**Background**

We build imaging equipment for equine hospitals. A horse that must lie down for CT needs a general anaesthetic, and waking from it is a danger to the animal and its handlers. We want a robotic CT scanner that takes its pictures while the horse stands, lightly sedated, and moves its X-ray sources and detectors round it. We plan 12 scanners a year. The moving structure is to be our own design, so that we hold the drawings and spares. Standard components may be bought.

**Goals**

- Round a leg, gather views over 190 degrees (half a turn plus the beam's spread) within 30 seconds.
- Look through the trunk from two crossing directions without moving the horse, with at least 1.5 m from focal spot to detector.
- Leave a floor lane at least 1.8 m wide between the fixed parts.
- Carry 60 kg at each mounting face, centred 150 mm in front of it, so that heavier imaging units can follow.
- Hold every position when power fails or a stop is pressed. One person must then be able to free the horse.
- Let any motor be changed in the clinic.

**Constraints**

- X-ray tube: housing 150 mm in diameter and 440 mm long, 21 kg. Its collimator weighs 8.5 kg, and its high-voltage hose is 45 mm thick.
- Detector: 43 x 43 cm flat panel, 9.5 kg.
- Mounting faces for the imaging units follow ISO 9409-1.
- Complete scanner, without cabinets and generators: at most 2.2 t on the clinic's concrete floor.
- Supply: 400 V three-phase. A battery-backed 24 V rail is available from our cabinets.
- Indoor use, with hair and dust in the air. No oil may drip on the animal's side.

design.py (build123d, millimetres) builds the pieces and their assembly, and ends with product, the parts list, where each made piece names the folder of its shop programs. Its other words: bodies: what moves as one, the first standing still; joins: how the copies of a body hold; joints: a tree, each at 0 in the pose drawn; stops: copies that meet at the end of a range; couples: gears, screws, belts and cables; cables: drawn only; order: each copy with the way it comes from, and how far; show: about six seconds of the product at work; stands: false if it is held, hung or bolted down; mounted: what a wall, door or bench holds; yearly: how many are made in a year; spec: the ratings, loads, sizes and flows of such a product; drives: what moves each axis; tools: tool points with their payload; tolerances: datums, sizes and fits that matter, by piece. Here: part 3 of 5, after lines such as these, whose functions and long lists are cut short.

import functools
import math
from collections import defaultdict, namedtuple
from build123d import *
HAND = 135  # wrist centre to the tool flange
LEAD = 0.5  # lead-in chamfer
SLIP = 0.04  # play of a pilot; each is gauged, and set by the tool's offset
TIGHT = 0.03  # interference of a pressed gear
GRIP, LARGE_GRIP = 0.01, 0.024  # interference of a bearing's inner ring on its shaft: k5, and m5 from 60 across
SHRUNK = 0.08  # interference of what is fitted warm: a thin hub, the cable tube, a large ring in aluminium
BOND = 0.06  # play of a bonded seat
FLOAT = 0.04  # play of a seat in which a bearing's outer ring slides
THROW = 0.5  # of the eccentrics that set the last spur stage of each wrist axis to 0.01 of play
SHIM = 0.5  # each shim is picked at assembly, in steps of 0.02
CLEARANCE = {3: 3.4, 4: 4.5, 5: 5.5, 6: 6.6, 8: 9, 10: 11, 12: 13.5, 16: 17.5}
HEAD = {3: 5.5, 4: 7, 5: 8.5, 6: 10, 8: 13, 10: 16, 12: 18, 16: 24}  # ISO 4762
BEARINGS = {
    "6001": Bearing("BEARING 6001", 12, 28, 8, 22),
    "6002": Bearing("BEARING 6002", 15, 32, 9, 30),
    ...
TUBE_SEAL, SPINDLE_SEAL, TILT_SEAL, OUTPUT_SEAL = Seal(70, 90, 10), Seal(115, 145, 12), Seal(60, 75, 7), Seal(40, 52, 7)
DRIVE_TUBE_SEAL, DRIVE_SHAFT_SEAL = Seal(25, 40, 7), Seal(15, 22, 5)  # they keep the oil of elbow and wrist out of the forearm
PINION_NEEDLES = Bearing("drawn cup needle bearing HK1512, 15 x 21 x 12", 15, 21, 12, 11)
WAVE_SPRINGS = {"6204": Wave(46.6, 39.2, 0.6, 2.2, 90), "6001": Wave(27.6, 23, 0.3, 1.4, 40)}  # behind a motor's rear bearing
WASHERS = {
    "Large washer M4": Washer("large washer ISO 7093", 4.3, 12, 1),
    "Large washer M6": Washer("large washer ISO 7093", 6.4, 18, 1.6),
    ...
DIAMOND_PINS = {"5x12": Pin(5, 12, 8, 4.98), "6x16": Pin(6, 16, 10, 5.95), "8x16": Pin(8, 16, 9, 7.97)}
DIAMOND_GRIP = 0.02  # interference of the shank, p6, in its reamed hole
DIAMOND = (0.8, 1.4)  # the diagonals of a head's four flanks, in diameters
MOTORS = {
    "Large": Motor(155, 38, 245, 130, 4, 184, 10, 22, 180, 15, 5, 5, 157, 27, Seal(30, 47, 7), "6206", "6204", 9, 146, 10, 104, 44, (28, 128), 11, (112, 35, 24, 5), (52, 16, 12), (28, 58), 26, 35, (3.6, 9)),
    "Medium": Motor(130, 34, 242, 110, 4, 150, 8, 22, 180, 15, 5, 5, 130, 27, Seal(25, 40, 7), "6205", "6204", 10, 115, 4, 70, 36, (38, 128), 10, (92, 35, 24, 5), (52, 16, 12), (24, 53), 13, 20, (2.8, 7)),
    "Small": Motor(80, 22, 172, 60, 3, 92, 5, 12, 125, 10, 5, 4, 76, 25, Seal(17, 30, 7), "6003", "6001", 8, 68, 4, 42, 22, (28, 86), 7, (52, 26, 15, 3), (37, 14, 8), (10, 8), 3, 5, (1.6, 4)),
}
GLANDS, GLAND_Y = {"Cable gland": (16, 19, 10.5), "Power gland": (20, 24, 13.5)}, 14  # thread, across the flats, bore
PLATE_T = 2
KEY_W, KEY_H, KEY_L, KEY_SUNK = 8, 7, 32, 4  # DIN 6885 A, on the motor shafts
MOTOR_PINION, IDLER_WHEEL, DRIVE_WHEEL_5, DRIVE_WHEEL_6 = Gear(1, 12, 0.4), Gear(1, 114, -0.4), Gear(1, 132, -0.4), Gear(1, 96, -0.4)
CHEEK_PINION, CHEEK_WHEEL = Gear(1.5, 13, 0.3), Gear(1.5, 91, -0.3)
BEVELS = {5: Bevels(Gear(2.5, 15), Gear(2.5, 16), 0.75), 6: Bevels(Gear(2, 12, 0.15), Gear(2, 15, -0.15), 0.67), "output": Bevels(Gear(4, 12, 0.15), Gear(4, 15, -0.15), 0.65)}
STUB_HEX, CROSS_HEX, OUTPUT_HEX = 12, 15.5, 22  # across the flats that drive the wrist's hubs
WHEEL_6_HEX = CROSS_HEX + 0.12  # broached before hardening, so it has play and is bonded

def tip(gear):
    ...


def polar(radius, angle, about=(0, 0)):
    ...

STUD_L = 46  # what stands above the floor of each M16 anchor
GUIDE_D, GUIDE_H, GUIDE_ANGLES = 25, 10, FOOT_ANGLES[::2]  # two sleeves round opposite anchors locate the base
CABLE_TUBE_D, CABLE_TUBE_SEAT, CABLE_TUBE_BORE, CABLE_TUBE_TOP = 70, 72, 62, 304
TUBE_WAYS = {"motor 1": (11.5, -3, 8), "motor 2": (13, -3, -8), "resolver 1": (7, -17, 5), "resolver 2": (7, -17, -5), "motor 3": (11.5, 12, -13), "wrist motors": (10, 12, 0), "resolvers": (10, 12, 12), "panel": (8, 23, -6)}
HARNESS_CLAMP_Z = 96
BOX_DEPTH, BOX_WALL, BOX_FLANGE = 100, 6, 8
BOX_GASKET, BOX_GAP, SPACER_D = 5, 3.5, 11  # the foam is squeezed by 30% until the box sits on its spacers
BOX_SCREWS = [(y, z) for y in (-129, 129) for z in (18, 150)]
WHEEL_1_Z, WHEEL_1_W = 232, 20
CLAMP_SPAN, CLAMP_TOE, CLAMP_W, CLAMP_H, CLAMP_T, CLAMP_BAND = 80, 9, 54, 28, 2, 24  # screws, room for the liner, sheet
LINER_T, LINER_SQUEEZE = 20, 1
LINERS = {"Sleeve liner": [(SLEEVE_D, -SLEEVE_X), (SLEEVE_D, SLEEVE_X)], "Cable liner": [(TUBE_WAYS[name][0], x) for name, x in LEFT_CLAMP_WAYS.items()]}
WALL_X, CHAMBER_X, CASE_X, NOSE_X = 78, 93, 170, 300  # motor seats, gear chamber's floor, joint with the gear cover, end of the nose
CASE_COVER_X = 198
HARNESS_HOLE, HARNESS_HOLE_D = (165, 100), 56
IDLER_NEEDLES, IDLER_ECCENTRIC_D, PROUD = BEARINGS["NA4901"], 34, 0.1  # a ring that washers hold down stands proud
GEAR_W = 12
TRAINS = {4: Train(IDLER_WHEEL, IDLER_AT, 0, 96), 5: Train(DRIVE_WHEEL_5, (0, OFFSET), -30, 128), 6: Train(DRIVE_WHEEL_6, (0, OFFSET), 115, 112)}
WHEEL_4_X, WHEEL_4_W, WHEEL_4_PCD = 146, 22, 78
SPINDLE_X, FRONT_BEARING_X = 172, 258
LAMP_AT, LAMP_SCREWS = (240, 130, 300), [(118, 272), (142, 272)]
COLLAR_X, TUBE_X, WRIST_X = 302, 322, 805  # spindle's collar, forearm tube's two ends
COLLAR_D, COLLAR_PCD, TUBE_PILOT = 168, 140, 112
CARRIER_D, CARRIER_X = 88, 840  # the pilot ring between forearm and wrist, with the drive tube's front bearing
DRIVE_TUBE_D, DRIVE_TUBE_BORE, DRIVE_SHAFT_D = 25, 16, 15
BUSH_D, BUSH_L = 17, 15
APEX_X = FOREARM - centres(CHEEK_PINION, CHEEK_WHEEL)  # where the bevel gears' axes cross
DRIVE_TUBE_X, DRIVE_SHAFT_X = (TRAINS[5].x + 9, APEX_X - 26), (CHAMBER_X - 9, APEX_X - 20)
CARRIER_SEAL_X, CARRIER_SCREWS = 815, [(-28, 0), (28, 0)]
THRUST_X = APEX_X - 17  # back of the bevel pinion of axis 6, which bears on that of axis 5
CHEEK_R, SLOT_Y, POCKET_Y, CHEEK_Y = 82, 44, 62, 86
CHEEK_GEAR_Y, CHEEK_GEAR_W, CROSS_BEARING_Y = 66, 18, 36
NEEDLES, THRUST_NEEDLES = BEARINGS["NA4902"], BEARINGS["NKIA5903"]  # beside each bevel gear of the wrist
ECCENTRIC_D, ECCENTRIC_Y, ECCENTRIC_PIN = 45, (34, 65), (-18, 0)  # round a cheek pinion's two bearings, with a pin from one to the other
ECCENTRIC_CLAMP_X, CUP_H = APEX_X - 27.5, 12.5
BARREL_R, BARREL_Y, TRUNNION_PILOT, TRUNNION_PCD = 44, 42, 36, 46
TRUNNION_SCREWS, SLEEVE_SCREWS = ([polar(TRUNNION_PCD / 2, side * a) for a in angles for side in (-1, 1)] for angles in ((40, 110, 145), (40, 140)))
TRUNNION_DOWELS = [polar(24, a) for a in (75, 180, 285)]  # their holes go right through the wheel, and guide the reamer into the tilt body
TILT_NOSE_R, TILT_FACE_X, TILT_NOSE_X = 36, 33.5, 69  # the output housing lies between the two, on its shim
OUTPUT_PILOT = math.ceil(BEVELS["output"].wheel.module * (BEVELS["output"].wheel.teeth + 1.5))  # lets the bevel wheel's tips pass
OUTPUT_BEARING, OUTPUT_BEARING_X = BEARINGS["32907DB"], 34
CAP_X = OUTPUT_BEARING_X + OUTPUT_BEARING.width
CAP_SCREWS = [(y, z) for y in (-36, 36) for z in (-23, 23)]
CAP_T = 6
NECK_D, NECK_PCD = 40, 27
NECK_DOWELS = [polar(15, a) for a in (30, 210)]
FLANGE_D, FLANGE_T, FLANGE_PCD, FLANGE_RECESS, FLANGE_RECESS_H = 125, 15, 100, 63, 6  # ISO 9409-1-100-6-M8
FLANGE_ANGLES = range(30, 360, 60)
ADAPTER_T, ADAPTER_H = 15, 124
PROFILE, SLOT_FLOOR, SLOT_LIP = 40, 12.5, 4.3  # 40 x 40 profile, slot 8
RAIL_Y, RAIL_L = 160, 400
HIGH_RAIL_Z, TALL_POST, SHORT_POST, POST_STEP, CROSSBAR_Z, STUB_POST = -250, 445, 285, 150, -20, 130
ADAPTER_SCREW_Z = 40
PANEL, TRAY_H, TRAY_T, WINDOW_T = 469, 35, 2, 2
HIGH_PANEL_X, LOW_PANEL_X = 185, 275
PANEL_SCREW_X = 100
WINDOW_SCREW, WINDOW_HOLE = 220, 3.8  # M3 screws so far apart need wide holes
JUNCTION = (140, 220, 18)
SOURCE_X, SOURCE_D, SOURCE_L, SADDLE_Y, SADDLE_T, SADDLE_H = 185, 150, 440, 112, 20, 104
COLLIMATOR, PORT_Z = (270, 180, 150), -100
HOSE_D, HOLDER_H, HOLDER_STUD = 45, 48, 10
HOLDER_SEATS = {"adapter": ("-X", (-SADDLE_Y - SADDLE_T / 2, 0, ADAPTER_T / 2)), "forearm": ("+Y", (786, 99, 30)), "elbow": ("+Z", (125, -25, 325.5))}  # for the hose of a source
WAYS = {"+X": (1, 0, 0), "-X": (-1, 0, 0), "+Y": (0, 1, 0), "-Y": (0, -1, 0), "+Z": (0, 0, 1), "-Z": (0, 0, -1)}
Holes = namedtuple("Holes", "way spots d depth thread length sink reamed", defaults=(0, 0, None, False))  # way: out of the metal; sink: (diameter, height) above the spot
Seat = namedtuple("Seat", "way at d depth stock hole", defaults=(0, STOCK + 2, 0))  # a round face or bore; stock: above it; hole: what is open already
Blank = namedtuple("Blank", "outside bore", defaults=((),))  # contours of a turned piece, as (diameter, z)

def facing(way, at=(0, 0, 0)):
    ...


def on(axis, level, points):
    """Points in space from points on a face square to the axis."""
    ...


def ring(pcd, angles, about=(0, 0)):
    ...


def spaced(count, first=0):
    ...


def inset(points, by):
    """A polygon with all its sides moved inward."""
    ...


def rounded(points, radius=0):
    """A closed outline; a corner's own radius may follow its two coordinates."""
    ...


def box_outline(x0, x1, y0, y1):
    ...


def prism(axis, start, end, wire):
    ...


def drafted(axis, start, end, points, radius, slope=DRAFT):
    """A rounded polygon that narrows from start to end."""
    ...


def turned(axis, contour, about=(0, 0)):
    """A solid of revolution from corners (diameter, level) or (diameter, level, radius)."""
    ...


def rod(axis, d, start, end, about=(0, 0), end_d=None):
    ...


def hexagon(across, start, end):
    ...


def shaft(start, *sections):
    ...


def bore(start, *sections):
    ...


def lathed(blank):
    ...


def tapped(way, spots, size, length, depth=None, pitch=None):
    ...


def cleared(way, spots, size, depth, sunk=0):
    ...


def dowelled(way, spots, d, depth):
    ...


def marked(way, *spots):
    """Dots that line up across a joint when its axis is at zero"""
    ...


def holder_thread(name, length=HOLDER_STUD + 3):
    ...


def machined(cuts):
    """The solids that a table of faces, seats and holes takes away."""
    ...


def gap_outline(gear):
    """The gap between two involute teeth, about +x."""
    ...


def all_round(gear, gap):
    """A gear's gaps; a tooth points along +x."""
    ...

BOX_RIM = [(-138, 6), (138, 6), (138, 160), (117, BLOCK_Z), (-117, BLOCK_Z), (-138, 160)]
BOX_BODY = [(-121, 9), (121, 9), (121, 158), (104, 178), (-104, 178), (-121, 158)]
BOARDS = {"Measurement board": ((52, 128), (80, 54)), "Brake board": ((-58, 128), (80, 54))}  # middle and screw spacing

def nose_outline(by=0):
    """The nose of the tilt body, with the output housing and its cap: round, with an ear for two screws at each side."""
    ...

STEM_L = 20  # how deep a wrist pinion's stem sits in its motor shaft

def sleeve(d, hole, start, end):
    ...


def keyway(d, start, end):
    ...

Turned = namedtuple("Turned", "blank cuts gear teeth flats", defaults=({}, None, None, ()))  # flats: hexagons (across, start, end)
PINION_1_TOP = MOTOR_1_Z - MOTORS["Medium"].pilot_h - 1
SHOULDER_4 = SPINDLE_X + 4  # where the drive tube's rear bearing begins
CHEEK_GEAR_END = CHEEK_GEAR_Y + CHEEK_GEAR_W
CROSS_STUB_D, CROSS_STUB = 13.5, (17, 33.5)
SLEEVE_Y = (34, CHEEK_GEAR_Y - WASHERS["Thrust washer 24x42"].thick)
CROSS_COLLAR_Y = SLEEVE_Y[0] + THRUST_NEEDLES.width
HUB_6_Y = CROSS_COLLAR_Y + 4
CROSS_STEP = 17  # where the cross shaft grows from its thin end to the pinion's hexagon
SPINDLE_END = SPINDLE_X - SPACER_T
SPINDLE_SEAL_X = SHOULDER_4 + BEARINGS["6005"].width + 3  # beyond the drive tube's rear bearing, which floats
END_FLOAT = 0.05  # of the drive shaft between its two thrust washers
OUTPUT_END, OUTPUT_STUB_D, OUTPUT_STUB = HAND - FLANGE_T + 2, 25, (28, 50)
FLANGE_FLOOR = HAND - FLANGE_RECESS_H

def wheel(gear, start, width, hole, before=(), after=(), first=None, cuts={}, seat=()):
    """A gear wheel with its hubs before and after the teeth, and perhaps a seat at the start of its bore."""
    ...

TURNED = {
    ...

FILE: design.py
    "Axis 6 drive wheel": wheel(DRIVE_WHEEL_6, TRAINS[6].x, GEAR_W, DRIVE_SHAFT_D - TIGHT, before=[(20, CHAMBER_X + 3), (28, TRAINS[6].x)], after=[(21, TRAINS[5].x - WASHERS["Thrust washer 15x21"].thick - END_FLOAT)], first=CHAMBER_X),
    "Spindle": Turned(Blank(shaft(SPINDLE_END, (100 + LARGE_GRIP, FRONT_BEARING_X + 25, 1), (112, FRONT_BEARING_X + 27), (SPINDLE_SEAL.bore, COLLAR_X, 1), (COLLAR_D, TUBE_X, 2), (TUBE_PILOT, TUBE_X + 6)),
                            bore(SPINDLE_END, (56, SHOULDER_4 - 1), (BEARINGS["6005"].d + FLOAT, SPINDLE_SEAL_X - 1), (DRIVE_TUBE_SEAL.d, SPINDLE_SEAL_X + DRIVE_TUBE_SEAL.width), (35, 206), (78, TUBE_X + 6))),
                      {"wheel screws": tapped("-Z", on("Z", SPINDLE_END, ring(WHEEL_4_PCD, spaced(6))), 8, 22), "forearm screws": cleared("-Z", on("Z", COLLAR_X + 9, ring(COLLAR_PCD, spaced(8, 22.5))), 8, 12, 9.5),
                       "zero mark": marked("+Y", (0, COLLAR_D / 2, COLLAR_X + 7))}),
    "Bearing carrier": Turned(Blank(shaft(WRIST_X - 8, (CARRIER_D, WRIST_X + 8.8), (68, CARRIER_X - PROUD)),
                                    bore(WRIST_X - 8, (35, CARRIER_SEAL_X - DRIVE_TUBE_SEAL.width), (DRIVE_TUBE_SEAL.d, CARRIER_SEAL_X + 1), (42, CARRIER_X - 12), (BEARINGS["6005"].d, CARRIER_X - PROUD))),
                              {"washer screws": tapped("+Z", on("Z", CARRIER_X - PROUD, CARRIER_SCREWS), 4, 11)}),
    "Tube collar": Turned(Blank(shaft(CARRIER_X - 22, (31, CARRIER_X - 12)), bore(CARRIER_X - 22, (DRIVE_TUBE_D - TIGHT, CARRIER_X - 12)))),
    "Pinion eccentric": Turned(Blank(shaft(ECCENTRIC_Y[0], (ECCENTRIC_D - SLIP, POCKET_Y), (ECCENTRIC_D + 3, ECCENTRIC_Y[1])), bore(ECCENTRIC_Y[0], (24, ECCENTRIC_Y[1]))),
                               {"bearing seat": Seat("+Z", (0, -THROW, ECCENTRIC_Y[1]), NEEDLES.d, ECCENTRIC_Y[1] - CROSS_BEARING_Y, 0, 24), "pin": dowelled("+Z", on("Z", ECCENTRIC_Y[1], [ECCENTRIC_PIN]), 4, 10)}),
    "Cover eccentric": Turned(Blank(shaft(CHEEK_Y, (ECCENTRIC_D - SLIP, CHEEK_Y + CUP_H)), bore(CHEEK_Y, (22, CHEEK_Y + CUP_H))),
                              {"bearing seat": Seat("-Z", (0, -THROW, CHEEK_Y), BEARINGS["6001"].d, 1 + BEARINGS["6001"].width + SHIM, 0, 22), "pin": Holes("-Z", on("Z", CHEEK_Y, [ECCENTRIC_PIN]), 4.1, CUP_H + 1)}),
    "Cheek pinion": Turned(Blank(shaft(CROSS_STUB[0], (CROSS_STUB_D, CROSS_STUB[1] + 1), (NEEDLES.bore + GRIP, CROSS_BEARING_Y + NEEDLES.width, 0.3), (16.5, CHEEK_GEAR_Y - 1, 0), (tip(CHEEK_PINION), CHEEK_GEAR_END + 1, 0), (16.5, CHEEK_Y + 1, 0), (12 + GRIP, CHEEK_Y + 9))), {}, CHEEK_PINION, (CHEEK_GEAR_Y - 1, CHEEK_GEAR_END + 1), [(STUB_HEX + TIGHT, *CROSS_STUB)]),
    "Axis 5 wheel": wheel(CHEEK_WHEEL, CHEEK_GEAR_Y, CHEEK_GEAR_W, 22, before=[(TRUNNION_PILOT, BARREL_Y), (60 + LARGE_GRIP, POCKET_Y, 1), (65, CHEEK_GEAR_Y)], first=BARREL_Y - NEEDLES.width, seat=[(NEEDLES.d, BARREL_Y)],
                          cuts={"screws": cleared("+Z", on("Z", BARREL_Y + 29, TRUNNION_SCREWS), 6, 30, 14), "dowels": dowelled("-Z", on("Z", BARREL_Y, TRUNNION_DOWELS), 6, CHEEK_GEAR_END - BARREL_Y + 1)}),
    "Axis 6 wheel": wheel(CHEEK_WHEEL, CHEEK_GEAR_Y, CHEEK_GEAR_W, CROSS_HEX - 0.5, before=[(24, CHEEK_GEAR_Y)], first=HUB_6_Y),
    "Trunnion sleeve": Turned(Blank(shaft(SLEEVE_Y[0], (TRUNNION_PILOT, BARREL_Y), (60 + LARGE_GRIP, POCKET_Y, 1), (65, SLEEVE_Y[1])), bore(SLEEVE_Y[0], (THRUST_NEEDLES.d, CROSS_COLLAR_Y), (26, SLEEVE_Y[1]))),
                              {"screws": cleared("+Z", on("Z", BARREL_Y + 17, SLEEVE_SCREWS), 5, 18, 7)}),
    "Cross shaft": Turned(Blank(shaft(0.5 - BARREL_Y, (NEEDLES.bore + GRIP, CROSS_STEP), (THRUST_NEEDLES.bore + GRIP, CROSS_COLLAR_Y), (21, HUB_6_Y), (THRUST_NEEDLES.bore, CHEEK_GEAR_END))),
                          {"end screw": tapped("-Z", [Vector(0, 0, 0.5 - BARREL_Y)], 6, 16)}, flats=[(CROSS_HEX, CROSS_STEP, SLEEVE_Y[0] - SHIM - 0.5), (CROSS_HEX, HUB_6_Y, CHEEK_GEAR_END)]),
    "Cross spacer": Turned(Blank(shaft(NEEDLES.width - BARREL_Y, (19, CROSS_STEP - 1, 0.3)), bore(NEEDLES.width - BARREL_Y, (15.1, CROSS_STEP - 1, 0.3)))),
    "Output shaft": Turned(Blank(shaft(OUTPUT_STUB[0], (OUTPUT_STUB_D, OUTPUT_STUB[1] + 0.5), (OUTPUT_BEARING.bore + GRIP, CAP_X), (NECK_D, OUTPUT_END, 1))),
                           {"bevel screw": tapped("-Z", [Vector(0, 0, OUTPUT_STUB[0])], 8, 16), "flange screws": tapped("+Z", on("Z", OUTPUT_END, ring(NECK_PCD, spaced(6))), 6, 15),
                            "flange dowels": dowelled("+Z", on("Z", OUTPUT_END, NECK_DOWELS), 5, 7), "zero mark": marked("+Y", (0, NECK_D / 2, TILT_NOSE_X + 19))}, flats=[(OUTPUT_HEX + TIGHT, *OUTPUT_STUB)]),
    "Output housing": Turned(Blank(shaft(OUTPUT_BEARING_X - 4.5, (OUTPUT_PILOT, TILT_FACE_X + SHIM), (99, TILT_NOSE_X, 0)), bore(OUTPUT_BEARING_X - 4.5, (49, OUTPUT_BEARING_X), (OUTPUT_BEARING.d, TILT_NOSE_X))),
                             {"screws": cleared("+Z", on("Z", TILT_NOSE_X, CAP_SCREWS), 6, TILT_NOSE_X - TILT_FACE_X)}),
    "Nose cap": Turned(Blank(shaft(CAP_X, (OUTPUT_BEARING.d - 0.15, TILT_NOSE_X), (99, TILT_NOSE_X + CAP_T, 0), (62, TILT_NOSE_X + 13)), bore(CAP_X, (49, TILT_NOSE_X), (45, TILT_NOSE_X + 6), (OUTPUT_SEAL.d, TILT_NOSE_X + 13))),
                       {"screws": cleared("+Z", on("Z", TILT_NOSE_X + CAP_T, CAP_SCREWS), 6, CAP_T + 1), "zero marks": marked("+Z", *on("Z", TILT_NOSE_X + CAP_T, [(37, 0), (0, 33.5)]))}),
    # The face follows ISO 9409-1-100-6-M8.
    "Tool flange": Turned(Blank(shaft(HAND - FLANGE_T, (FLANGE_D, HAND, 1)), bore(HAND - FLANGE_T, (NECK_D + SLIP, OUTPUT_END), (12, FLANGE_FLOOR), (FLANGE_RECESS, HAND))),
                          {"neck screws": cleared("+Z", on("Z", FLANGE_FLOOR, ring(NECK_PCD, spaced(6))), 6, 8), "tool screws": tapped("+Z", on("Z", HAND, ring(FLANGE_PCD, FLANGE_ANGLES)), 8, FLANGE_T + 1, FLANGE_T + 1),
                           "neck dowels": dowelled("+Z", on("Z", FLANGE_FLOOR, NECK_DOWELS), 5, 8), "dowel": dowelled("+Z", on("Z", HAND, ring(FLANGE_PCD, [0])), 8, 9)}),
}


def make_turned(name):
    piece = TURNED[name]
    with BuildPart() as part:
        add(lathed(piece.blank))
        if piece.gear:
            add(all_round(piece.gear, prism("Z", *piece.teeth, gap_outline(piece.gear))), mode=Mode.SUBTRACT)
        if piece.cuts:
            add(machined(piece.cuts), mode=Mode.SUBTRACT)
        for across, start, end in piece.flats:
            add(rod("Z", 2 * across, start, end) - hexagon(across, start, end), mode=Mode.SUBTRACT)
    return part.part


def make_axis_6_wheel():
    with BuildPart() as gear:
        add(make_turned("Axis 6 wheel"))
        add(hexagon(WHEEL_6_HEX, HUB_6_Y, CHEEK_GEAR_END), mode=Mode.SUBTRACT)
    return gear.part


def make_axis_1_pinion():
    with BuildPart() as pinion:
        add(make_turned("Axis 1 pinion"))
        add(keyway(MOTORS["Medium"].nose[0], WHEEL_1_Z - 3, PINION_1_TOP + 1), mode=Mode.SUBTRACT)
    return pinion.part


def make_nose_piece(name):
    with BuildPart() as piece:
        add(make_turned(name))
        add(prism("Z", 0, HAND, nose_outline()), mode=Mode.INTERSECT)
    return piece.part


def spindle_spacer_sketch():
    with BuildSketch() as spacer:
        Circle(56)
        Circle(BEARINGS["32920"].bore / 2 + 0.2, mode=Mode.SUBTRACT)
    return spacer.sketch


def make_drive_tube():
    with BuildPart() as tube:
        add(rod("Z", DRIVE_TUBE_D, *DRIVE_TUBE_X))
        add(rod("Z", DRIVE_TUBE_BORE, *DRIVE_TUBE_X), mode=Mode.SUBTRACT)
        add(machined(DRIVE_TUBE_CUTS), mode=Mode.SUBTRACT)
    return tube.part


def make_drive_shaft():
    with BuildPart() as bar:
        add(rod("Z", DRIVE_SHAFT_D, *DRIVE_SHAFT_X))
        add(machined(DRIVE_SHAFT_CUTS), mode=Mode.SUBTRACT)
    return bar.part


DRIVE_TUBE_CUTS = {f"bush seat {way}": dowelled(way, [Vector(0, 0, z)], BUSH_D, BUSH_L + 1) for way, z in zip(("-Z", "+Z"), DRIVE_TUBE_X)}
DRIVE_SHAFT_CUTS = {"seat of the bevel pinion": dowelled("+Z", [Vector(0, 0, DRIVE_SHAFT_X[1])], 10, STEM_L + 3)}


def bevel(gear, mate, toe, body, socket=None, crown=0):  # a gear works cuts and laps each pair
    """A straight bevel gear with the apex at the origin and its hub toward +z. body runs from the teeth's heel round to their toe; socket is its hexagon (across, start, end); the tips are faced off at crown."""
    radius, height = gear.module * gear.teeth / 2, gear.module * mate.teeth / 2
    cone, top, root = math.atan2(radius, height), gear.module * (1 + gear.shift), gear.module * (gear.shift - 1.35)
    corner = lambda up, share=1: (2 * share * (radius + up * math.cos(cone)), share * (height - up * math.sin(cone)))
    back = Plane((0, 0, height + radius**2 / height), x_dir=(math.cos(cone), 0, -math.sin(cone)), z_dir=(math.sin(cone), 0, math.cos(cone)))
    heel = back * gap_outline(gear._replace(teeth=gear.teeth / math.cos(cone)))
    with BuildPart() as part:
        add(turned("Z", [corner(root, toe), corner(top, toe), corner(top), corner(root), *body]))
        add(all_round(gear, Solid.make_loft([heel.scale(share, about=(0, 0, 0)) for share in (toe - 0.05, 1.05)], ruled=True)), mode=Mode.SUBTRACT)
        split(bisect_by=Plane.XY.offset(crown))
        if socket:
            across, start, end = socket
            add([hexagon(across, start, end), rod("Z", across, end - 1.5, end, end_d=1.2 * across)], mode=Mode.SUBTRACT)
    return part.part

def make_bevel_pinion_5():
    pair, back, seat, floor = BEVELS[5], APEX_X - CARRIER_X - SHIM, APEX_X - DRIVE_TUBE_X[1], APEX_X - THRUST_X + WASHERS["Thrust washer 15x21"].thick + SHIM
    return bevel(pair.pinion, pair.wheel, pair.toe, [(31, 23), (31, back), (DRIVE_TUBE_D - SHRUNK, back), (DRIVE_TUBE_D - SHRUNK, seat), (15.6, seat), (15.6, floor), (22, floor), (22, floor - 1)])


def make_bevel_wheel_5():
    """Its crown lets the pinion of axis 6 pass when the wrist is put on."""
    pair = BEVELS[5]
    return bevel(pair.wheel, pair.pinion, pair.toe, [(22, 22), (22, CROSS_STUB[1]), (10, CROSS_STUB[1]), (10, CROSS_STUB[0] - 1)], (STUB_HEX, 0, CROSS_STUB[1]), 14.1)


def make_bevel_pinion_6():
    pair, back, seat = BEVELS[6], APEX_X - THRUST_X, APEX_X - DRIVE_SHAFT_X[1]
    return bevel(pair.pinion, pair.wheel, pair.toe, [(19.4, back), (DRIVE_SHAFT_D, back), (DRIVE_SHAFT_D, seat), (10 + TIGHT, seat), (10 + TIGHT, seat + STEM_L), (0, seat + STEM_L), (0, 11)])


def make_bevel_wheel_6():
    pair = BEVELS[6]
    return bevel(pair.wheel, pair.pinion, pair.toe, [(20, 15), (20, CROSS_STUB[1]), (0, CROSS_STUB[1]), (0, 9.5)], (STUB_HEX, CROSS_STUB[0] - 1, CROSS_STUB[1]))


def make_output_bevel_pinion():
    """It slides onto the cross shaft, is bonded, and is drawn against its shim by the shaft's end screw."""
    pair, front, back = BEVELS["output"], CROSS_STEP - 1, SLEEVE_Y[0] - SHIM
    return bevel(pair.pinion, pair.wheel, pair.toe, [(21, 33), (21, back), (14, back), (14, front), (23, front), (23, 21.5)], (CROSS_HEX + BOND, 0, back))


def make_output_bevel_wheel():
    """Its hub carries the inner row of the output bearing, and its screw draws both rows tight."""
    pair, (start, end), journal = BEVELS["output"], OUTPUT_STUB, OUTPUT_BEARING.bore + GRIP
    hub = [(41, 28.5), (41, OUTPUT_BEARING_X), (journal, OUTPUT_BEARING_X), (journal, end - 1), (journal - 1, end - 0.5)]
    return bevel(pair.wheel, pair.pinion, pair.toe, [*hub, (9, end - 0.5), (9, start - 6), (16, start - 6), (16, 18.5)], (OUTPUT_HEX, start - 0.5, end - 0.5))


# ================================================================ Sheet pieces
def make_cable_clamp():
    a, h, t, foot = CLAMP_W / 2, CLAMP_H, CLAMP_T, CLAMP_SPAN / 2 + CLAMP_TOE
    inside = [(foot, 0), (a, 0, 2 * t), (a, h, t), (-a, h, t), (-a, 0, 2 * t), (-foot, 0)]
    outside = [(-foot, t), (-a - t, t, t), (-a - t, h + t, 2 * t), (a + t, h + t, 2 * t), (a + t, t, t), (foot, t)]
    with BuildPart() as clamp:
        add(prism("Y", -CLAMP_BAND / 2, CLAMP_BAND / 2, rounded(inside + outside)))
        add(machined({"screws": CLAMP_HOLES}), mode=Mode.SUBTRACT)
    return clamp.part


def liner_sketch(name):
    """A rubber block under a clamp, with a hole for each cable and a slit to lay it in."""
    with BuildSketch() as liner:
        half = CLAMP_W / 2
        add(Face(rounded([(-half, 0), (half, 0), (half, CLAMP_H + LINER_SQUEEZE, 3), (-half, CLAMP_H + LINER_SQUEEZE, 3)])))
        for d, x in LINERS[name]:
            with Locations((x, CLAMP_H / 2)):
                Circle((d - LINER_SQUEEZE / 2) / 2, mode=Mode.SUBTRACT)
                Rectangle(0.6, CLAMP_H, align=(Align.CENTER, Align.MAX), mode=Mode.SUBTRACT)
    return liner.sketch


CLAMP_HOLES = cleared("+Z", on("Z", CLAMP_T, [(-CLAMP_SPAN / 2, 0), (CLAMP_SPAN / 2, 0)]), 6, CLAMP_T + 1)
BRACKET_T, BRACKET_W, BRACKET_LOW, BRACKET_END, LAMP_HOLE = 2, 44, 260, LAMP_AT[0] + 22, 22.5
LAMP_HOLES = cleared("+X", on("X", CASE_COVER_X + BRACKET_T, LAMP_SCREWS), 5, BRACKET_T + 1)


def make_lamp_bracket():
    (x, y, z), t = LAMP_AT, BRACKET_T
    side = [(CASE_COVER_X, BRACKET_LOW), (CASE_COVER_X, z, 2 * t), (BRACKET_END, z), (BRACKET_END, z - t), (CASE_COVER_X + t, z - t, t), (CASE_COVER_X + t, BRACKET_LOW)]
    with BuildPart() as bracket:
        add(prism("Y", y - BRACKET_W / 2, y + BRACKET_W / 2, rounded(side)))
        add(machined({"screws": LAMP_HOLES, "lamp": Holes("+Z", [Vector(LAMP_AT)], LAMP_HOLE, t + 1)}), mode=Mode.SUBTRACT)
    return bracket.part


def make_box_gasket():
    with BuildPart() as gasket:
        with BuildSketch():
            Polygon(*BOX_RIM, align=None)
            Polygon(*inset(BOX_BODY, BOX_WALL), align=None, mode=Mode.SUBTRACT)
            with Locations(*BOX_SCREWS):
                Circle(SPACER_D / 2, mode=Mode.SUBTRACT)
        extrude(amount=BOX_GASKET)
    return gasket.part


BOARD_T, BOARD_EDGE, BOARD_HOLE = 1.6, 5, 3.2
SOCKETS = {"controller": (-24, -23), "axis 1": (0, -23), "axis 2": (22, -23), "axes 3 to 6": (14, -8), "brakes": (0, -24)}  # on the boards
CELL_AT, CELL_SCREWS = (-13, 21), 17  # the holder of the CR123A cell


def make_board(name):
    w, h = BOARDS[name][1]
    with BuildPart() as board:
        with BuildSketch():
            Rectangle(w + 2 * BOARD_EDGE, h + 2 * BOARD_EDGE)
            with GridLocations(w, h, 2, 2):
                Circle(BOARD_HOLE / 2, mode=Mode.SUBTRACT)
            if name == "Measurement board":
                with Locations(CELL_AT), GridLocations(CELL_SCREWS, 0, 2, 1):
                    Circle(BOARD_HOLE / 2, mode=Mode.SUBTRACT)
        extrude(amount=BOARD_T)
    return board.part


# ================================================================ Imaging heads
ADAPTER_BOSS = 4
FLANGE_SCREWS = cleared("+Z", on("Z", ADAPTER_T - 9, ring(FLANGE_PCD, FLANGE_ANGLES)), 8, 7, 10)
ADAPTER_CUTS = {"flange screws": FLANGE_SCREWS, "dowel": dowelled("-Z", on("Z", 0, ring(FLANGE_PCD, [0])), 8, 9), "middle": Seat("+Z", (0, 0, ADAPTER_T), 44, ADAPTER_T + ADAPTER_BOSS + 0.5, 1)}
SADDLE_SCREW_Z, SADDLE_DOWEL_Z, SADDLE_EAR, SADDLE_GAP = 70, 35, 92, 1
CAP_EAR, CAP_CROWN = 55, 22  # no section of a cap is under 22 deep; its screws are tightened to 15 N m
ADAPTERS = {  # outline and the holes that hold the head
    "Detector adapter": ((2 * RAIL_Y + PROFILE, ADAPTER_H), [(y, z) for y in (-RAIL_Y, RAIL_Y) for z in (-ADAPTER_SCREW_Z, 0, ADAPTER_SCREW_Z)]),
    "Source adapter": ((2 * SADDLE_Y + SADDLE_T, 2 * SADDLE_H), [(y, z) for y in (-SADDLE_Y, SADDLE_Y) for z in (-SADDLE_SCREW_Z, SADDLE_SCREW_Z)]),
}


def adapter_cuts(name):
    cuts = {**ADAPTER_CUTS, "head screws": cleared("-Z", on("Z", 0, ADAPTERS[name][1]), 8, ADAPTER_T + 1)}
    if name == "Source adapter":
        cuts |= {"saddle dowels": dowelled("+Z", on("Z", ADAPTER_T, [(y, z) for y in (-SADDLE_Y, SADDLE_Y) for z in (-SADDLE_DOWEL_Z, SADDLE_DOWEL_Z)]), 8, 9), "hose holder": holder_thread("adapter")}
    return cuts


def make_adapter(name):
    """Its back mates with ISO 9409-1-100-6-M8."""
    with BuildPart() as plate:
        with BuildSketch():
            RectangleRounded(*ADAPTERS[name][0], 6)
        extrude(amount=ADAPTER_T)
        add(rod("Z", FLANGE_RECESS - SLIP, -ADAPTER_BOSS, 0))
        add(machined(adapter_cuts(name)), mode=Mode.SUBTRACT)
    return plate.part


def profile_section():
    """The outline of the slotted profile, and its hollows."""
    half, floor, lip = PROFILE / 2, PROFILE / 2 - SLOT_FLOOR, PROFILE / 2 - SLOT_LIP
    slot = [(half, -4.1), (lip, -4.1), (lip, -10), (13, -10), (floor, -4.6), (floor, 4.6), (13, 10), (lip, 10), (lip, 4.1), (half, 4.1)]
    corner = [polar(4, a, (half - 4, half - 4)) for a in (0, 30, 60, 90)]
    turn = lambda points, k: [tuple(Vector(p).rotate(Axis.Z, 90 * k))[:2] for p in points]
    return [p for k in range(4) for p in turn(slot + corner, k)], [turn([(12.5, 12.5), (17.5, 12.5), (17.5, 16.5), (16.5, 17.5), (12.5, 17.5)], k) for k in range(4)]


def cross_screws(way, places, size):
    """Screws that cross a profile, with their heads on the floor of a slot."""
    return cleared(way, [Vector(0, 0, z) + Vector(WAYS[way]) * (PROFILE / 2 - SLOT_FLOOR - 0.5) for z in places], size, PROFILE - SLOT_FLOOR + 1, SLOT_FLOOR + 1.5)


def end_thread(way, z, length=20):
    return tapped(way, [Vector(0, 0, z)], 8, length, length)


POST_FOOT = HIGH_RAIL_Z + PROFILE / 2
CROSSBAR_L = POST_STEP - PROFILE
PROFILES = {  # length and holes
    "High rail": (RAIL_L, {"post screws": cross_screws("-Y", [PROFILE / 2, PROFILE / 2 + POST_STEP], 8), "panel screws": cross_screws("+Y", [HIGH_PANEL_X - ADAPTER_T + s * PANEL_SCREW_X for s in (-1, 1)], 6)}),
    "Low rail": (RAIL_L, {"post screws": cross_screws("-Y", [PROFILE / 2], 8), "panel screws": cross_screws("+Y", [LOW_PANEL_X - ADAPTER_T + s * PANEL_SCREW_X for s in (-1, 1)], 6), "end": end_thread("-Z", 0, 12)}),
    "Tall post": (TALL_POST, {"crossbar screw": cross_screws("-X", [CROSSBAR_Z - POST_FOOT], 8), "foot": end_thread("-Z", 0)}),
    "Short post": (SHORT_POST, {"crossbar screw": cross_screws("+X", [CROSSBAR_Z - POST_FOOT], 8), "foot": end_thread("-Z", 0)}),
    "Stub post": (STUB_POST, {"foot": end_thread("-Z", 0)}),
    "Crossbar": (CROSSBAR_L, {"one end": end_thread("-Z", 0), "other end": end_thread("+Z", CROSSBAR_L)}),
}


def bare_profile(length):
    outline, hollows = profile_section()
    with BuildPart() as bar:
        with BuildSketch():
            Polygon(*outline, align=None)
            for hollow in hollows:
                Polygon(*hollow, align=None, mode=Mode.SUBTRACT)
            Circle(3.4, mode=Mode.SUBTRACT)
        extrude(amount=length)
    return bar.part


def make_profile(name):
    length, cuts = PROFILES[name]
    with BuildPart() as bar:
        add(bare_profile(length))
        add(machined(cuts), mode=Mode.SUBTRACT)
    return bar.part


PANEL_SCREWS = [(x, y) for x in (-PANEL_SCREW_X, PANEL_SCREW_X) for y in (-RAIL_Y, RAIL_Y)]
JUNCTION_X = -100
JUNCTION_SCREWS = [(JUNCTION_X, y) for y in (-92, 92)]
WINDOW_SCREWS = [(x, y) for x in (-WINDOW_SCREW, 0, WINDOW_SCREW) for y in (-WINDOW_SCREW, 0, WINDOW_SCREW) if x or y]
TRAY_FLAT = PANEL / 2 - 2 * TRAY_T  # half the floor, up to the bends
TRAY_LEAD = (JUNCTION_X, 0)
PANEL_HOLES = {"rail screws": tapped("+Z", on("Z", -TRAY_T, PANEL_SCREWS), 6, 13), "junction screws": tapped("+Z", on("Z", -TRAY_T, JUNCTION_SCREWS), 5, 12), "window screws": tapped("-Z", on("Z", -TRAY_H, WINDOW_SCREWS), 3, 8)}


def tray_floor():
    with BuildSketch() as floor:
        Rectangle(2 * TRAY_FLAT, 2 * TRAY_FLAT)
        for spots, d in ((PANEL_SCREWS, CLEARANCE[6]), (JUNCTION_SCREWS, CLEARANCE[5]), ([TRAY_LEAD], 40)):
            with Locations(*spots):
                Circle(d / 2, mode=Mode.SUBTRACT)
    return floor.sketch


def make_panel_tray():
    """The back lies on z = 0; the beam comes from -z."""
    t, half = TRAY_T, PANEL / 2
    side = rounded([(TRAY_FLAT - 1, 0), (half, 0, 2 * t), (half, -TRAY_H), (half - t, -TRAY_H), (half - t, -t, t), (TRAY_FLAT - 1, -t)])
    with BuildPart() as tray:
        extrude(tray_floor(), -t)
        add([Rot(0, 0, a) * prism("Y", -TRAY_FLAT + 1, TRAY_FLAT - 1, side) for a in spaced(4)])
    return tray.part


def make_panel_window():
    with BuildPart() as window:
        with BuildSketch():
            RectangleRounded(PANEL, PANEL, 4)
            with Locations(*WINDOW_SCREWS):
                Circle(WINDOW_HOLE / 2, mode=Mode.SUBTRACT)
        extrude(amount=WINDOW_T)
    return window.part


def make_flat_panel():
    with BuildPart() as panel:
        add(prism("Z", -TRAY_H, -TRAY_T, rounded(box_outline(-TRAY_FLAT + 1, TRAY_FLAT - 1, -TRAY_FLAT + 1, TRAY_FLAT - 1), 5)))
        add(machined(PANEL_HOLES), mode=Mode.SUBTRACT)
    return panel.part


JUNCTION_HOLES = cleared("+Z", on("Z", JUNCTION[2] - 5, JUNCTION_SCREWS), 5, JUNCTION[2], 6)
JUNCTION_PLUGS = {"power": (0, 16, 56), "data": (-50, 14, 40), "trigger": (-85, 10, 30), "earth": (45, 14, 46)}  # place, diameter, length


def make_panel_interface():
    length, width, height = JUNCTION
    with BuildPart() as unit:
        with BuildSketch():
            with Locations((JUNCTION_X, 0)):
                RectangleRounded(length, width, 4)
        extrude(amount=height)
        for y, d, reach in JUNCTION_PLUGS.values():
            add(rod("X", d, JUNCTION_X, JUNCTION_X + length / 2 + reach, (y, height / 2)))
        with Locations((JUNCTION_X, 0, height)):
            with GridLocations(length - 20, width - 20, 2, 2):
                Cylinder(3.5, 3)  # the screws of its lid
        add(machined({"screws": JUNCTION_HOLES}), mode=Mode.SUBTRACT)
    return unit.part


# Saddle and cap lie about the X-ray tube's axis, z; the adapter is toward -x.
SADDLE_BACK = ADAPTER_T - SOURCE_X
SADDLE_WINDOW = (SADDLE_BACK + 26, -SOURCE_D / 2 - 16, -50, 50)
SADDLE_CUTS = {"adapter screws": tapped("-X", on("X", SADDLE_BACK, [(y, 0) for y in (-SADDLE_SCREW_Z, SADDLE_SCREW_Z)]), 8, 22), "cap screws": tapped("+X", on("X", -SADDLE_GAP, [(y, 0) for y in (-SADDLE_EAR, SADDLE_EAR)]), 8, 27),
               "adapter dowels": dowelled("-X", on("X", SADDLE_BACK, [(y, 0) for y in (-SADDLE_DOWEL_Z, SADDLE_DOWEL_Z)]), 8, 9), "tube dowel": dowelled("+X", [Vector(-SOURCE_D / 2, 0, 0)], 8, 10)}
SADDLE_CAP_HOLES = cleared("+X", on("X", CAP_EAR, [(y, 0) for y in (-SADDLE_EAR, SADDLE_EAR)]), 8, CAP_EAR)


def saddle_sketch():
    with BuildSketch() as saddle:
        Polygon(*box_outline(SADDLE_BACK, -SADDLE_GAP, -SADDLE_H, SADDLE_H), align=None)
        Circle(SOURCE_D / 2, mode=Mode.SUBTRACT)
        add(Face(rounded(box_outline(*SADDLE_WINDOW), 12)), mode=Mode.SUBTRACT)
    return saddle.sketch


def saddle_cap_sketch():
    with BuildSketch() as cap:
        half = [(SADDLE_GAP, SADDLE_H, 0), (CAP_EAR, SADDLE_H, 0), (CAP_EAR, 78, 6.5), (72, 78, 8), (SOURCE_D / 2 + CAP_CROWN, 36, 20)]
        add(Face(rounded([*((x, -y, r) for x, y, r in half), *half[::-1]])))
        Circle(SOURCE_D / 2, mode=Mode.SUBTRACT)
    return cap.sketch


def make_saddle():
    with BuildPart() as saddle:
        extrude(saddle_sketch(), SADDLE_T / 2, both=True)
        add(machined(SADDLE_CUTS), mode=Mode.SUBTRACT)
    return saddle.part


def make_saddle_cap():
    with BuildPart() as cap:
        extrude(saddle_cap_sketch(), SADDLE_T / 2, both=True)
        add(machined({"screws": SADDLE_CAP_HOLES}), mode=Mode.SUBTRACT)
    return cap.part


PORT_SCREWS = [(x, y) for x in (-86, 86) for y in (-45, 45)]
PORT_HOLES = cleared("+Z", on("Z", PORT_Z + 12, PORT_SCREWS), 6, 13)
COLLIMATOR_HOLES = tapped("+Z", on("Z", PORT_Z, PORT_SCREWS), 6, 15)
HORN = (-SOURCE_D / 2 - 26, HOLDER_SEATS["adapter"][1][0] - HOLDER_H, 0)  # where the hose leaves its gland
HOSE_GLAND_L = 25
TUBE_DOWELS = Holes("-X", on("X", -SOURCE_D / 2, [(y, 0) for y in (-SADDLE_Y, SADDLE_Y)]), 8.05, 7)  # they fix the beam's direction and the focal spot's place
HOSE_SOCKET = tapped("-X", [Vector(HORN) + Vector(HOSE_GLAND_L, 0, 0)], 63, 13, 13, 1.5)


def make_xray_tube():
    half = SOURCE_L / 2
    with BuildPart() as tube:
        add(turned("Y", [(0, -half), (SOURCE_D, -half, 24), (SOURCE_D, half, 24), (0, half)]))
        add(rod("Z", 100, PORT_Z + 5, 0))
        add(prism("Z", PORT_Z, PORT_Z + 12, rounded(box_outline(-96, 96, -58, 58), 10)))
        add(rod("X", 72, 0, HORN[0] + HOSE_GLAND_L, HORN[1:]))
        add(machined({"screws": PORT_HOLES, "hose": HOSE_SOCKET, "dowels": TUBE_DOWELS}), mode=Mode.SUBTRACT)
    return tube.part


def make_hose_gland():
    with BuildPart() as gland:
        add([turned("Z", [(0, -10), (63, -10), (63, HOSE_GLAND_L, 5), (0, HOSE_GLAND_L)]), hexagon(68, 0, 6), hexagon(68, 9, 19)])
        add(rod("Z", HOSE_D + 0.5, -11, HOSE_GLAND_L + 1), mode=Mode.SUBTRACT)
    return gland.part


def make_hose_holder():  # ring, lining and stud in one
    with BuildPart() as holder:
        add([rod("Z", 8, -HOLDER_STUD, 8), hexagon(13, 8, HOLDER_H - HOSE_D / 2), rod("X", HOSE_D + 11, -12, 12, (0, HOLDER_H))])
        with Locations((0, 0, HOLDER_H)):
            Box(20, HOSE_D + 40, 8)  # the ears that its two screws draw together
        add(rod("X", HOSE_D, -13, 13, (0, HOLDER_H)), mode=Mode.SUBTRACT)
    return holder.part


def make_collimator():
    length, width, height = COLLIMATOR
    with BuildPart() as box:
        add(prism("Z", PORT_Z - height, PORT_Z, rounded(box_outline(-length / 2, length / 2, -width / 2, width / 2), 10)))
        add(prism("Z", PORT_Z - height, PORT_Z - height + 12, rounded(box_outline(-78, 78, -72, 72), 4)), mode=Mode.SUBTRACT)  # window
        for x in (-length / 2 + 14, length / 2 - 14):
            add(prism("Z", PORT_Z - height - 8, PORT_Z - height, rounded(box_outline(x - 6, x + 6, -width / 2 + 8, width / 2 - 8), 2)))  # filter rails
            add([rod("Z", 9, PORT_Z - height - 10, PORT_Z - height, (x, y)) for y in (-64, 64)])  # their screws
        add(prism("X", -length / 2 - 45, -length / 2, rounded(box_outline(-45, 45, PORT_Z - height + 20, PORT_Z - 30), 6)))  # drive of the blades
        add(machined({"screws": COLLIMATOR_HOLES}), mode=Mode.SUBTRACT)
    return box.part


# ================================================================ Standard parts
def make_screw(size, length):
    with BuildPart() as screw:
        add(lathed(Blank(shaft(-length, (size, 0, min(0.6, size / 8)), (HEAD[size], size, 0)))))
        with BuildSketch(Plane.XY.offset(size)):
            RegularPolygon(0.4 * size, 6, major_radius=False)
        extrude(amount=-0.55 * size, mode=Mode.SUBTRACT)
    return screw.part


def make_anchor_stud():  # only what stands above the floor
    with BuildPart() as stud:
        add(turned("Z", [(0, 0), (16, 0), (16, STUD_L - 1.5), (13, STUD_L), (0, STUD_L)]))
    return stud.part


def make_floor_nut():
    with BuildPart() as nut:
        add(hexagon(24, 0, 14.8))
        add(turned("Z", [(16, 0), (24, 0), (28, 1.6), (28, 13.2), (24, 14.8), (16, 14.8)]), mode=Mode.INTERSECT)
    return nut.part


def make_floor_washer():
    with BuildPart() as washer:
        add(turned("Z", [(17, 0), (30, 0), (30, 3), (17, 3)]))
    return washer.part


def make_guide_sleeve():  # only what stands above the floor
    with BuildPart() as guide:
        add(turned("Z", [(16.2, 0), (GUIDE_D, 0), (GUIDE_D, GUIDE_H - 3), (GUIDE_D - 3, GUIDE_H), (16.2, GUIDE_H)]))
    return guide.part


def make_washer(name):
    w = WASHERS[name]
    with BuildPart() as washer:
        add(turned("Z", [(w.bore, 0), (w.d, 0), (w.d, w.thick), (w.bore, w.thick)]))
    return washer.part


WAVE_PRESS = 0.15  # how far a wave spring is drawn into each of its seats


def make_wave_spring(bearing):
    w = WAVE_SPRINGS[bearing]
    rise = (w.height - w.sheet) / 2 + WAVE_PRESS
    rims = [Edge.make_spline([(*polar(d / 2, a), rise * (1 + math.cos(math.radians(3 * a))) - WAVE_PRESS) for a in spaced(36)], periodic=True) for d in (w.bore, w.d)]
    with BuildPart() as spring:
        extrude(Face.make_surface_from_curves(*rims), w.sheet, dir=(0, 0, 1))
    return spring.part


def make_needle_bush():  # cup and needles in one
    b = PINION_NEEDLES
    return sleeve(b.d + GRIP, b.bore, 0, b.width)


def make_dowel(d, length):
    with BuildPart() as pin:
        add(lathed(Blank(shaft(0, (d, length, d / 10)))))
    return pin.part


def make_diamond_pin(size):
    """A dowel whose head is relieved to two lands, which look along y."""
    d, length, sunk, head = DIAMOND_PINS[size]
    shank, edge, (x, y) = d + DIAMOND_GRIP, d / 10, (share * d / 2 for share in DIAMOND)
    with BuildPart() as pin:
        add(turned("Z", [(0, 0), (shank - 2 * edge, 0), (shank, edge), (shank, sunk), (head, sunk), (head, length - edge), (head - 2 * edge, length), (0, length)]))
        with BuildSketch(Plane.XY.offset(sunk)):
            Circle(d)
            Polygon((x, 0), (0, y), (-x, 0), (0, -y), align=None, mode=Mode.SUBTRACT)
        extrude(amount=length, mode=Mode.SUBTRACT)
    return pin.part


def make_key():
    with BuildPart() as key:
        with BuildSketch(Plane.YZ):
            SlotOverall(KEY_L, KEY_W, rotation=90)
        extrude(amount=KEY_H)
    return key.part


def make_ring(name, outer):
    """One ring of a rolling bearing; the outer carries the rolling elements, drawn as a bead."""
    b = BEARINGS[name]
    split, bead, w = b.bore + 0.32 * (b.d - b.bore) + 0.1 * outer, 0.1 * (b.d - b.bore), b.width
    fit = -BOND / 2 if b in (NEEDLES, THRUST_NEEDLES, IDLER_NEEDLES) else GRIP if b.d < 100 else SHRUNK  # the seat's fit is drawn on the outer ring
    rim, edge = (b.d + fit, -2 * LEAD) if outer else (b.bore, 2 * LEAD)
    with BuildPart() as race:
        add(turned("Z", [(split, 0), (split, 0.3 * w), (split - bead, w / 2), (split, 0.7 * w), (split, w), (rim + edge, w), (rim, w - LEAD), (rim, LEAD), (rim + edge, 0)]))
    return race.part


def make_seal(seal):
    """Rotary shaft seal, DIN 3760 A; its open side, at +z, faces the oil."""
    d, h, w = seal.bore, seal.d - seal.bore, seal.width
    with BuildPart() as lip:
        add(turned("Z", [(d + h - 1.2, 0), (d + h, 0.6), (d + h, w - 0.6), (d + h - 1.2, w), (d + 0.74 * h, w), (d + 0.74 * h, 0.28 * w), (d + 0.36 * h, 0.28 * w), (d + 0.36 * h, 0.95 * w), (d + 0.2 * h, 0.95 * w), (d, 0.76 * w), (d, 0.68 * w), (d + 0.2 * h, 0.28 * w), (d + 0.2 * h, 0)]))
    return lip.part


def make_bush():
    with BuildPart() as bush:
        add(lathed(Blank(shaft(0, (BUSH_D, BUSH_L, 0.3)), bore(0, (DRIVE_SHAFT_D + 0.06, BUSH_L, 0)))))
    return bush.part


def make_oil_plug():
    with BuildPart() as plug:
        add(lathed(Blank(shaft(-12, (16, 0), (21, 3)))))
        add(hexagon(8, -4, 3), mode=Mode.SUBTRACT)
    return plug.part


def make_drain_plug():  # its taper is not drawn
    with BuildPart() as plug:
        add(lathed(Blank(shaft(-10, (16, 0, 0.9)))))
        add(hexagon(8, -5, 0), mode=Mode.SUBTRACT)
    return plug.part


def make_blanking_plug():
    with BuildPart() as plug:
        add(turned("Z", [(0, -6), (20, -6), (20, 0), (27, 0), (27, 4, 1.5), (0, 4)]))
        add(hexagon(8, 0, 4), mode=Mode.SUBTRACT)
    return plug.part


def make_gland(name):
    d, across, hole = GLANDS[name]
    with BuildPart() as gland:
        add([turned("Z", [(0, -8), (d, -8), (d, 7), (across, 7), (across, 22, 4), (0, 22)]), hexagon(across, 0, 4), hexagon(across, 7, 15)])
        add(rod("Z", hole, -9, 23), mode=Mode.SUBTRACT)
    return gland.part


BUMPER_SEAT = 14


def make_bumper(width, length, height):
    with BuildPart() as block:
        add(drafted("Z", 0, height, [(-width / 2, -length / 2), (width / 2, -length / 2), (width / 2, length / 6), (0, length / 2), (-width / 2, length / 6)], 6, 0.04))
        add(machined({"screw": cleared("+Z", [Vector(0, 0, BUMPER_SEAT)], 8, BUMPER_SEAT + 1, height)}), mode=Mode.SUBTRACT)
    return block.part


LUG_T = 0.8
LOCK_WASHERS = {4: (4.3, 8, 0.5), 6: (6.4, 11, 0.7)}  # DIN 6798 A: bore, diameter, thickness


def make_earth_lug(size):
    with BuildPart() as lug:
        with BuildSketch():
            Circle(size)
            Rectangle(1.75 * size, 0.8 * size, align=(Align.MIN, Align.CENTER))
            Circle(size / 2 + 0.2, mode=Mode.SUBTRACT)
        extrude(amount=LUG_T)
    return lug.part


def make_lock_washer(size):
    hole, d, t = LOCK_WASHERS[size]
    with BuildPart() as washer:
        with BuildSketch():
            Circle(d / 2)
            Circle(hole / 2, mode=Mode.SUBTRACT)
            with PolarLocations(d / 2, 12):
                Rectangle((d - hole) / 2, 0.4, mode=Mode.SUBTRACT)
        extrude(amount=t)
    return washer.part


def make_harness_clamp():
    """A rubber plug in the foot of the cable tube; it grips each cable, so that the twist of axis 1 stops short of the plugs."""
    with BuildPart() as plug:
        add(lathed(Blank(shaft(HARNESS_CLAMP_Z, (CABLE_TUBE_BORE + 1, HARNESS_CLAMP_Z + 12, 1.5)))))
        add([rod("Z", d - 0.4, HARNESS_CLAMP_Z, HARNESS_CLAMP_Z + 12, at) for d, *at in TUBE_WAYS.values()], mode=Mode.SUBTRACT)
    return plug.part


def make_box_spacer():
    return sleeve(SPACER_D, 6.4, 0, BOX_GAP)


GROMMET_X, GROMMET_L = 76, 16.5


def make_grommet():
    d, end = HARNESS_HOLE_D, GROMMET_L
    with BuildPart() as grommet:
        add(turned("Z", [(d - 10, -3, 1), (d + 7, -3, 1), (d + 7, 0), (d + 0.2, 0), (d + 0.2, end), (d + 3, end), (d - 2, end + 4), (d - 10, end + 4, 1)]))
    return grommet.part


def make_lamp():
    with BuildPart() as lamp:
        add(turned("Z", [(0, -22), (22, -22), (22, 0), (36, 0), (36, 10), (26, 12), (26, 20), (31, 21), (31, 66, 6), (0, 66)]))
    return lamp.part


def make_lamp_nut():
    with BuildPart() as nut:
        add(hexagon(27, -5, 0))
        add(rod("Z", 22, -6, 1), mode=Mode.SUBTRACT)
    return nut.part


def make_button():
    with BuildPart() as button:
        add(turned("Z", [(0, -22), (9, -22), (9, -14), (12, -14), (12, 0), (16, 0), (14, 3), (9, 3), (9, 5, 1), (0, 5)]))
    return button.part


INLET_HOLES = cleared("+Z", on("Z", 5, [(x, y) for x in (-41.5, 41.5) for y in (-16, 16)]), 4, 6)


def make_power_inlet():
    with BuildPart() as inlet:
        add([prism("Z", 0, 5, rounded(box_outline(-46.5, 46.5, -21.5, 21.5), 4)), prism("Z", 5, 24, rounded(box_outline(-36.5, 36.5, -21.5, 21.5), 5)), prism("Z", 24, 34, rounded(box_outline(-30, 30, -15, 15), 3))])
        add(machined({"screws": INLET_HOLES}), mode=Mode.SUBTRACT)
    return inlet.part


def make_power_plug():
    with BuildPart() as hood:
        add([drafted("Z", 24, 100, box_outline(-36.5, 36.5, -23, 23), 6, 0.03), rod("Z", 30, 100, 140), hexagon(34, 100, 108), hexagon(34, 116, 132)])
        add(prism("Z", 23, 34, rounded(box_outline(-30, 30, -15, 15), 3)), mode=Mode.SUBTRACT)
    return hood.part


def make_signal_inlet():
    with BuildPart() as inlet:
        add([rod("Z", 20, -14, 22), hexagon(27, 0, 5)])
    return inlet.part


def make_signal_plug():
    with BuildPart() as plug:
        add(turned("Z", [(0, 22), (20, 22), (20, 8), (30, 8), (30, 26), (25, 27), (25, 62, 11), (0, 62)]))
        add(rod("Y", 22, 0, -46, (0, 49), 16))
    return plug.part


def make_slot_nut():
    with BuildPart() as nut:
        add(prism("Y", -11, 11, rounded([(-6.75, 0), (-6.75, -4), (-4.35, -6.4), (4.35, -6.4), (6.75, -4), (6.75, 0), (3.9, 0), (3.9, 1.2), (-3.9, 1.2), (-3.9, 0)])))
        add(rod("Z", 8, -7, 2), mode=Mode.SUBTRACT)
    return nut.part


# ================================================================ Putting it together, step by step
Link = namedtuple("Link", "body at")  # a body, and the place in the room from which its pieces are measured
PLACES, BODIES = defaultdict(list), defaultdict(list, floor=[])
SCREWS = {}
JOINS, JOINTS, STOPS, COUPLES, DRIVES, TOOLS, CABLES, MOUNTED = [], [], [], [], [], [], [], []
ORDER, SITE = [], []  # the steps in the works, and those in the scanning room


def within(link, place=Location(), body=None):
    return Link(body or link.body, link.at * place)


def aimed(link, way, at=(0, 0, 0), turn=0, body=None):
    """A place on a link whose z looks along a way."""
    return within(link, facing(way, at).location * Rot(0, 0, turn), body)


def point(link, at):
    return [round(v, 3) for v in (link.at * Pos(at)).position]


def direction(link, way):
    return [round(v, 6) for v in ((link.at * Pos(WAYS.get(way, way))).position - link.at.position).normalized()]


def path(link, *moves):
    return [[round(v * length, 3) for v in direction(link, way)] for way, length in moves]


def lay(piece, link, z=0):
    PLACES[piece].append(link.at * Pos(0, 0, z))
    BODIES[link.body].append(f"{piece}-{len(PLACES[piece])}")
    return BODIES[link.body][-1]


def pressed(a, b, how="press"):
    JOINS.append([a, b, how])
    return a


def dowel_pair(size, face, spots, into):
    """A diamond pin and a round dowel, pressed into a face; the diamond's lands stand square to the line between the two."""
    (x, y), (u, v) = spots
    turn = Rot(0, 0, math.degrees(math.atan2(v - y, u - x)))
    return [pressed(lay(f"{kind} {size}", within(face, Pos(at) * turn), -DIAMOND_PINS[size].sunk), into) for kind, at in zip(("Diamond pin", "Dowel"), spots)]


def hinge(name, parent, child, way, at=(0, 0, 0), limits=None):
    JOINTS.append({"name": name, "type": "hinge", "on": parent.body, "moves": child.body, "at": point(child, at), "axis": direction(child, way), **({"range": limits} if limits else {})})
    return name


def geared(follower, driver, ratio, between, unit=False):
    COUPLES.append({"follows": follower, "drive": driver, "ratio": ratio, "between": between, **({"unit": True} if unit else {})})


def meshed(angle, gear, mate, toward):
    """How a mate stands, which lies toward an angle from a gear that stands at its own."""
    return toward + 180 + 180 / mate.teeth - (angle - toward) * gear.teeth / mate.teeth


def bevel_turn(gear, link, mate, seat):
    """How a bevel gear's mate is turned in its seat, for the gear that stands at a place."""
    toward = lambda a, b: math.degrees(math.atan2(*(Vector(direction(b, "+Z")).dot(Vector(direction(a, way))) for way in ("+Y", "+X"))))
    return toward(seat, link) + (180 + toward(link, seat) * gear.teeth) / mate.teeth


class Group:
    """What is built aside, and then put in as one."""

    def __init__(self, name, *first):
        self.name, self.steps = name, [{"put": list(first)}]

    def put(self, link, way, travel, *copies):
        self.steps.append({"put": list(copies), "from": direction(link, way), "travel": travel})
        return copies[0]

    def press(self, link, way, travel, copy, into):
        return self.put(link, way, travel, pressed(copy, into))

    def steer(self, link, copies, *moves):
        self.steps.append({"put": copies, "path": path(link, *moves)})
        return copies[0]

    def screw(self, link, holes, length, travel=None, *aside):
        size = next(m for m, d in CLEARANCE.items() if d == holes.d)
        piece = f"Screw M{size}x{length}"
        SCREWS[piece] = size, length
        screws, way_out = [lay(piece, aimed(link, holes.way, at)) for at in holes.spots], (holes.way, travel or length + 4)
        self.steer(link, screws, way_out, *aside) if aside else self.put(link, *way_out, *screws)

    def earth(self, link, size, length, travel):
        """Screws a ring terminal to a place that is left bare of paint."""
        self.put(link, "+Z", travel, lay(f"Earth lug M{size}", link))
        self.put(link, "+Z", travel, lay(f"Lock washer M{size}", link, LUG_T))
        self.screw(link, cleared("+Z", [Vector(0, 0, LUG_T + LOCK_WASHERS[size][2])], size, 0), length, travel)

    def hold_down(self, link, way, spots, proud=PROUD, size=4, length=10):
        """Screws on large washers, whose rims clamp a ring."""
        name = f"Large washer M{size}"
        self.put(link, way, 20, *(lay(name, aimed(link, way, at), proud) for at in spots))
        self.screw(link, cleared(way, [at + Vector(WAYS[way]) * (proud + WASHERS[name].thick) for at in spots], size, 0), length)

    def cover(self, piece, place, screws, size):
        self.put(place, "+Z", 20, lay(piece, place))
        self.screw(place, cleared("+Z", on("Z", PLATE_T, screws), size, 0), 8)

    def bearing(self, name, fixed, turning, z, way, travel=40):
        """Sets a bearing along the z of the places of its two rings; gives them, the outer first."""
        rings = lay(f"Bearing {name} outer ring", fixed, z), lay(f"Bearing {name} inner ring", turning, z)
        self.put(fixed, way, travel, *rings)
        return rings

    def done(self):
        ORDER.append({"group": self.name, "steps": self.steps})
        return "@" + self.name


def seal_name(seal):
    return f"Shaft seal {seal.bore}x{seal.d}"
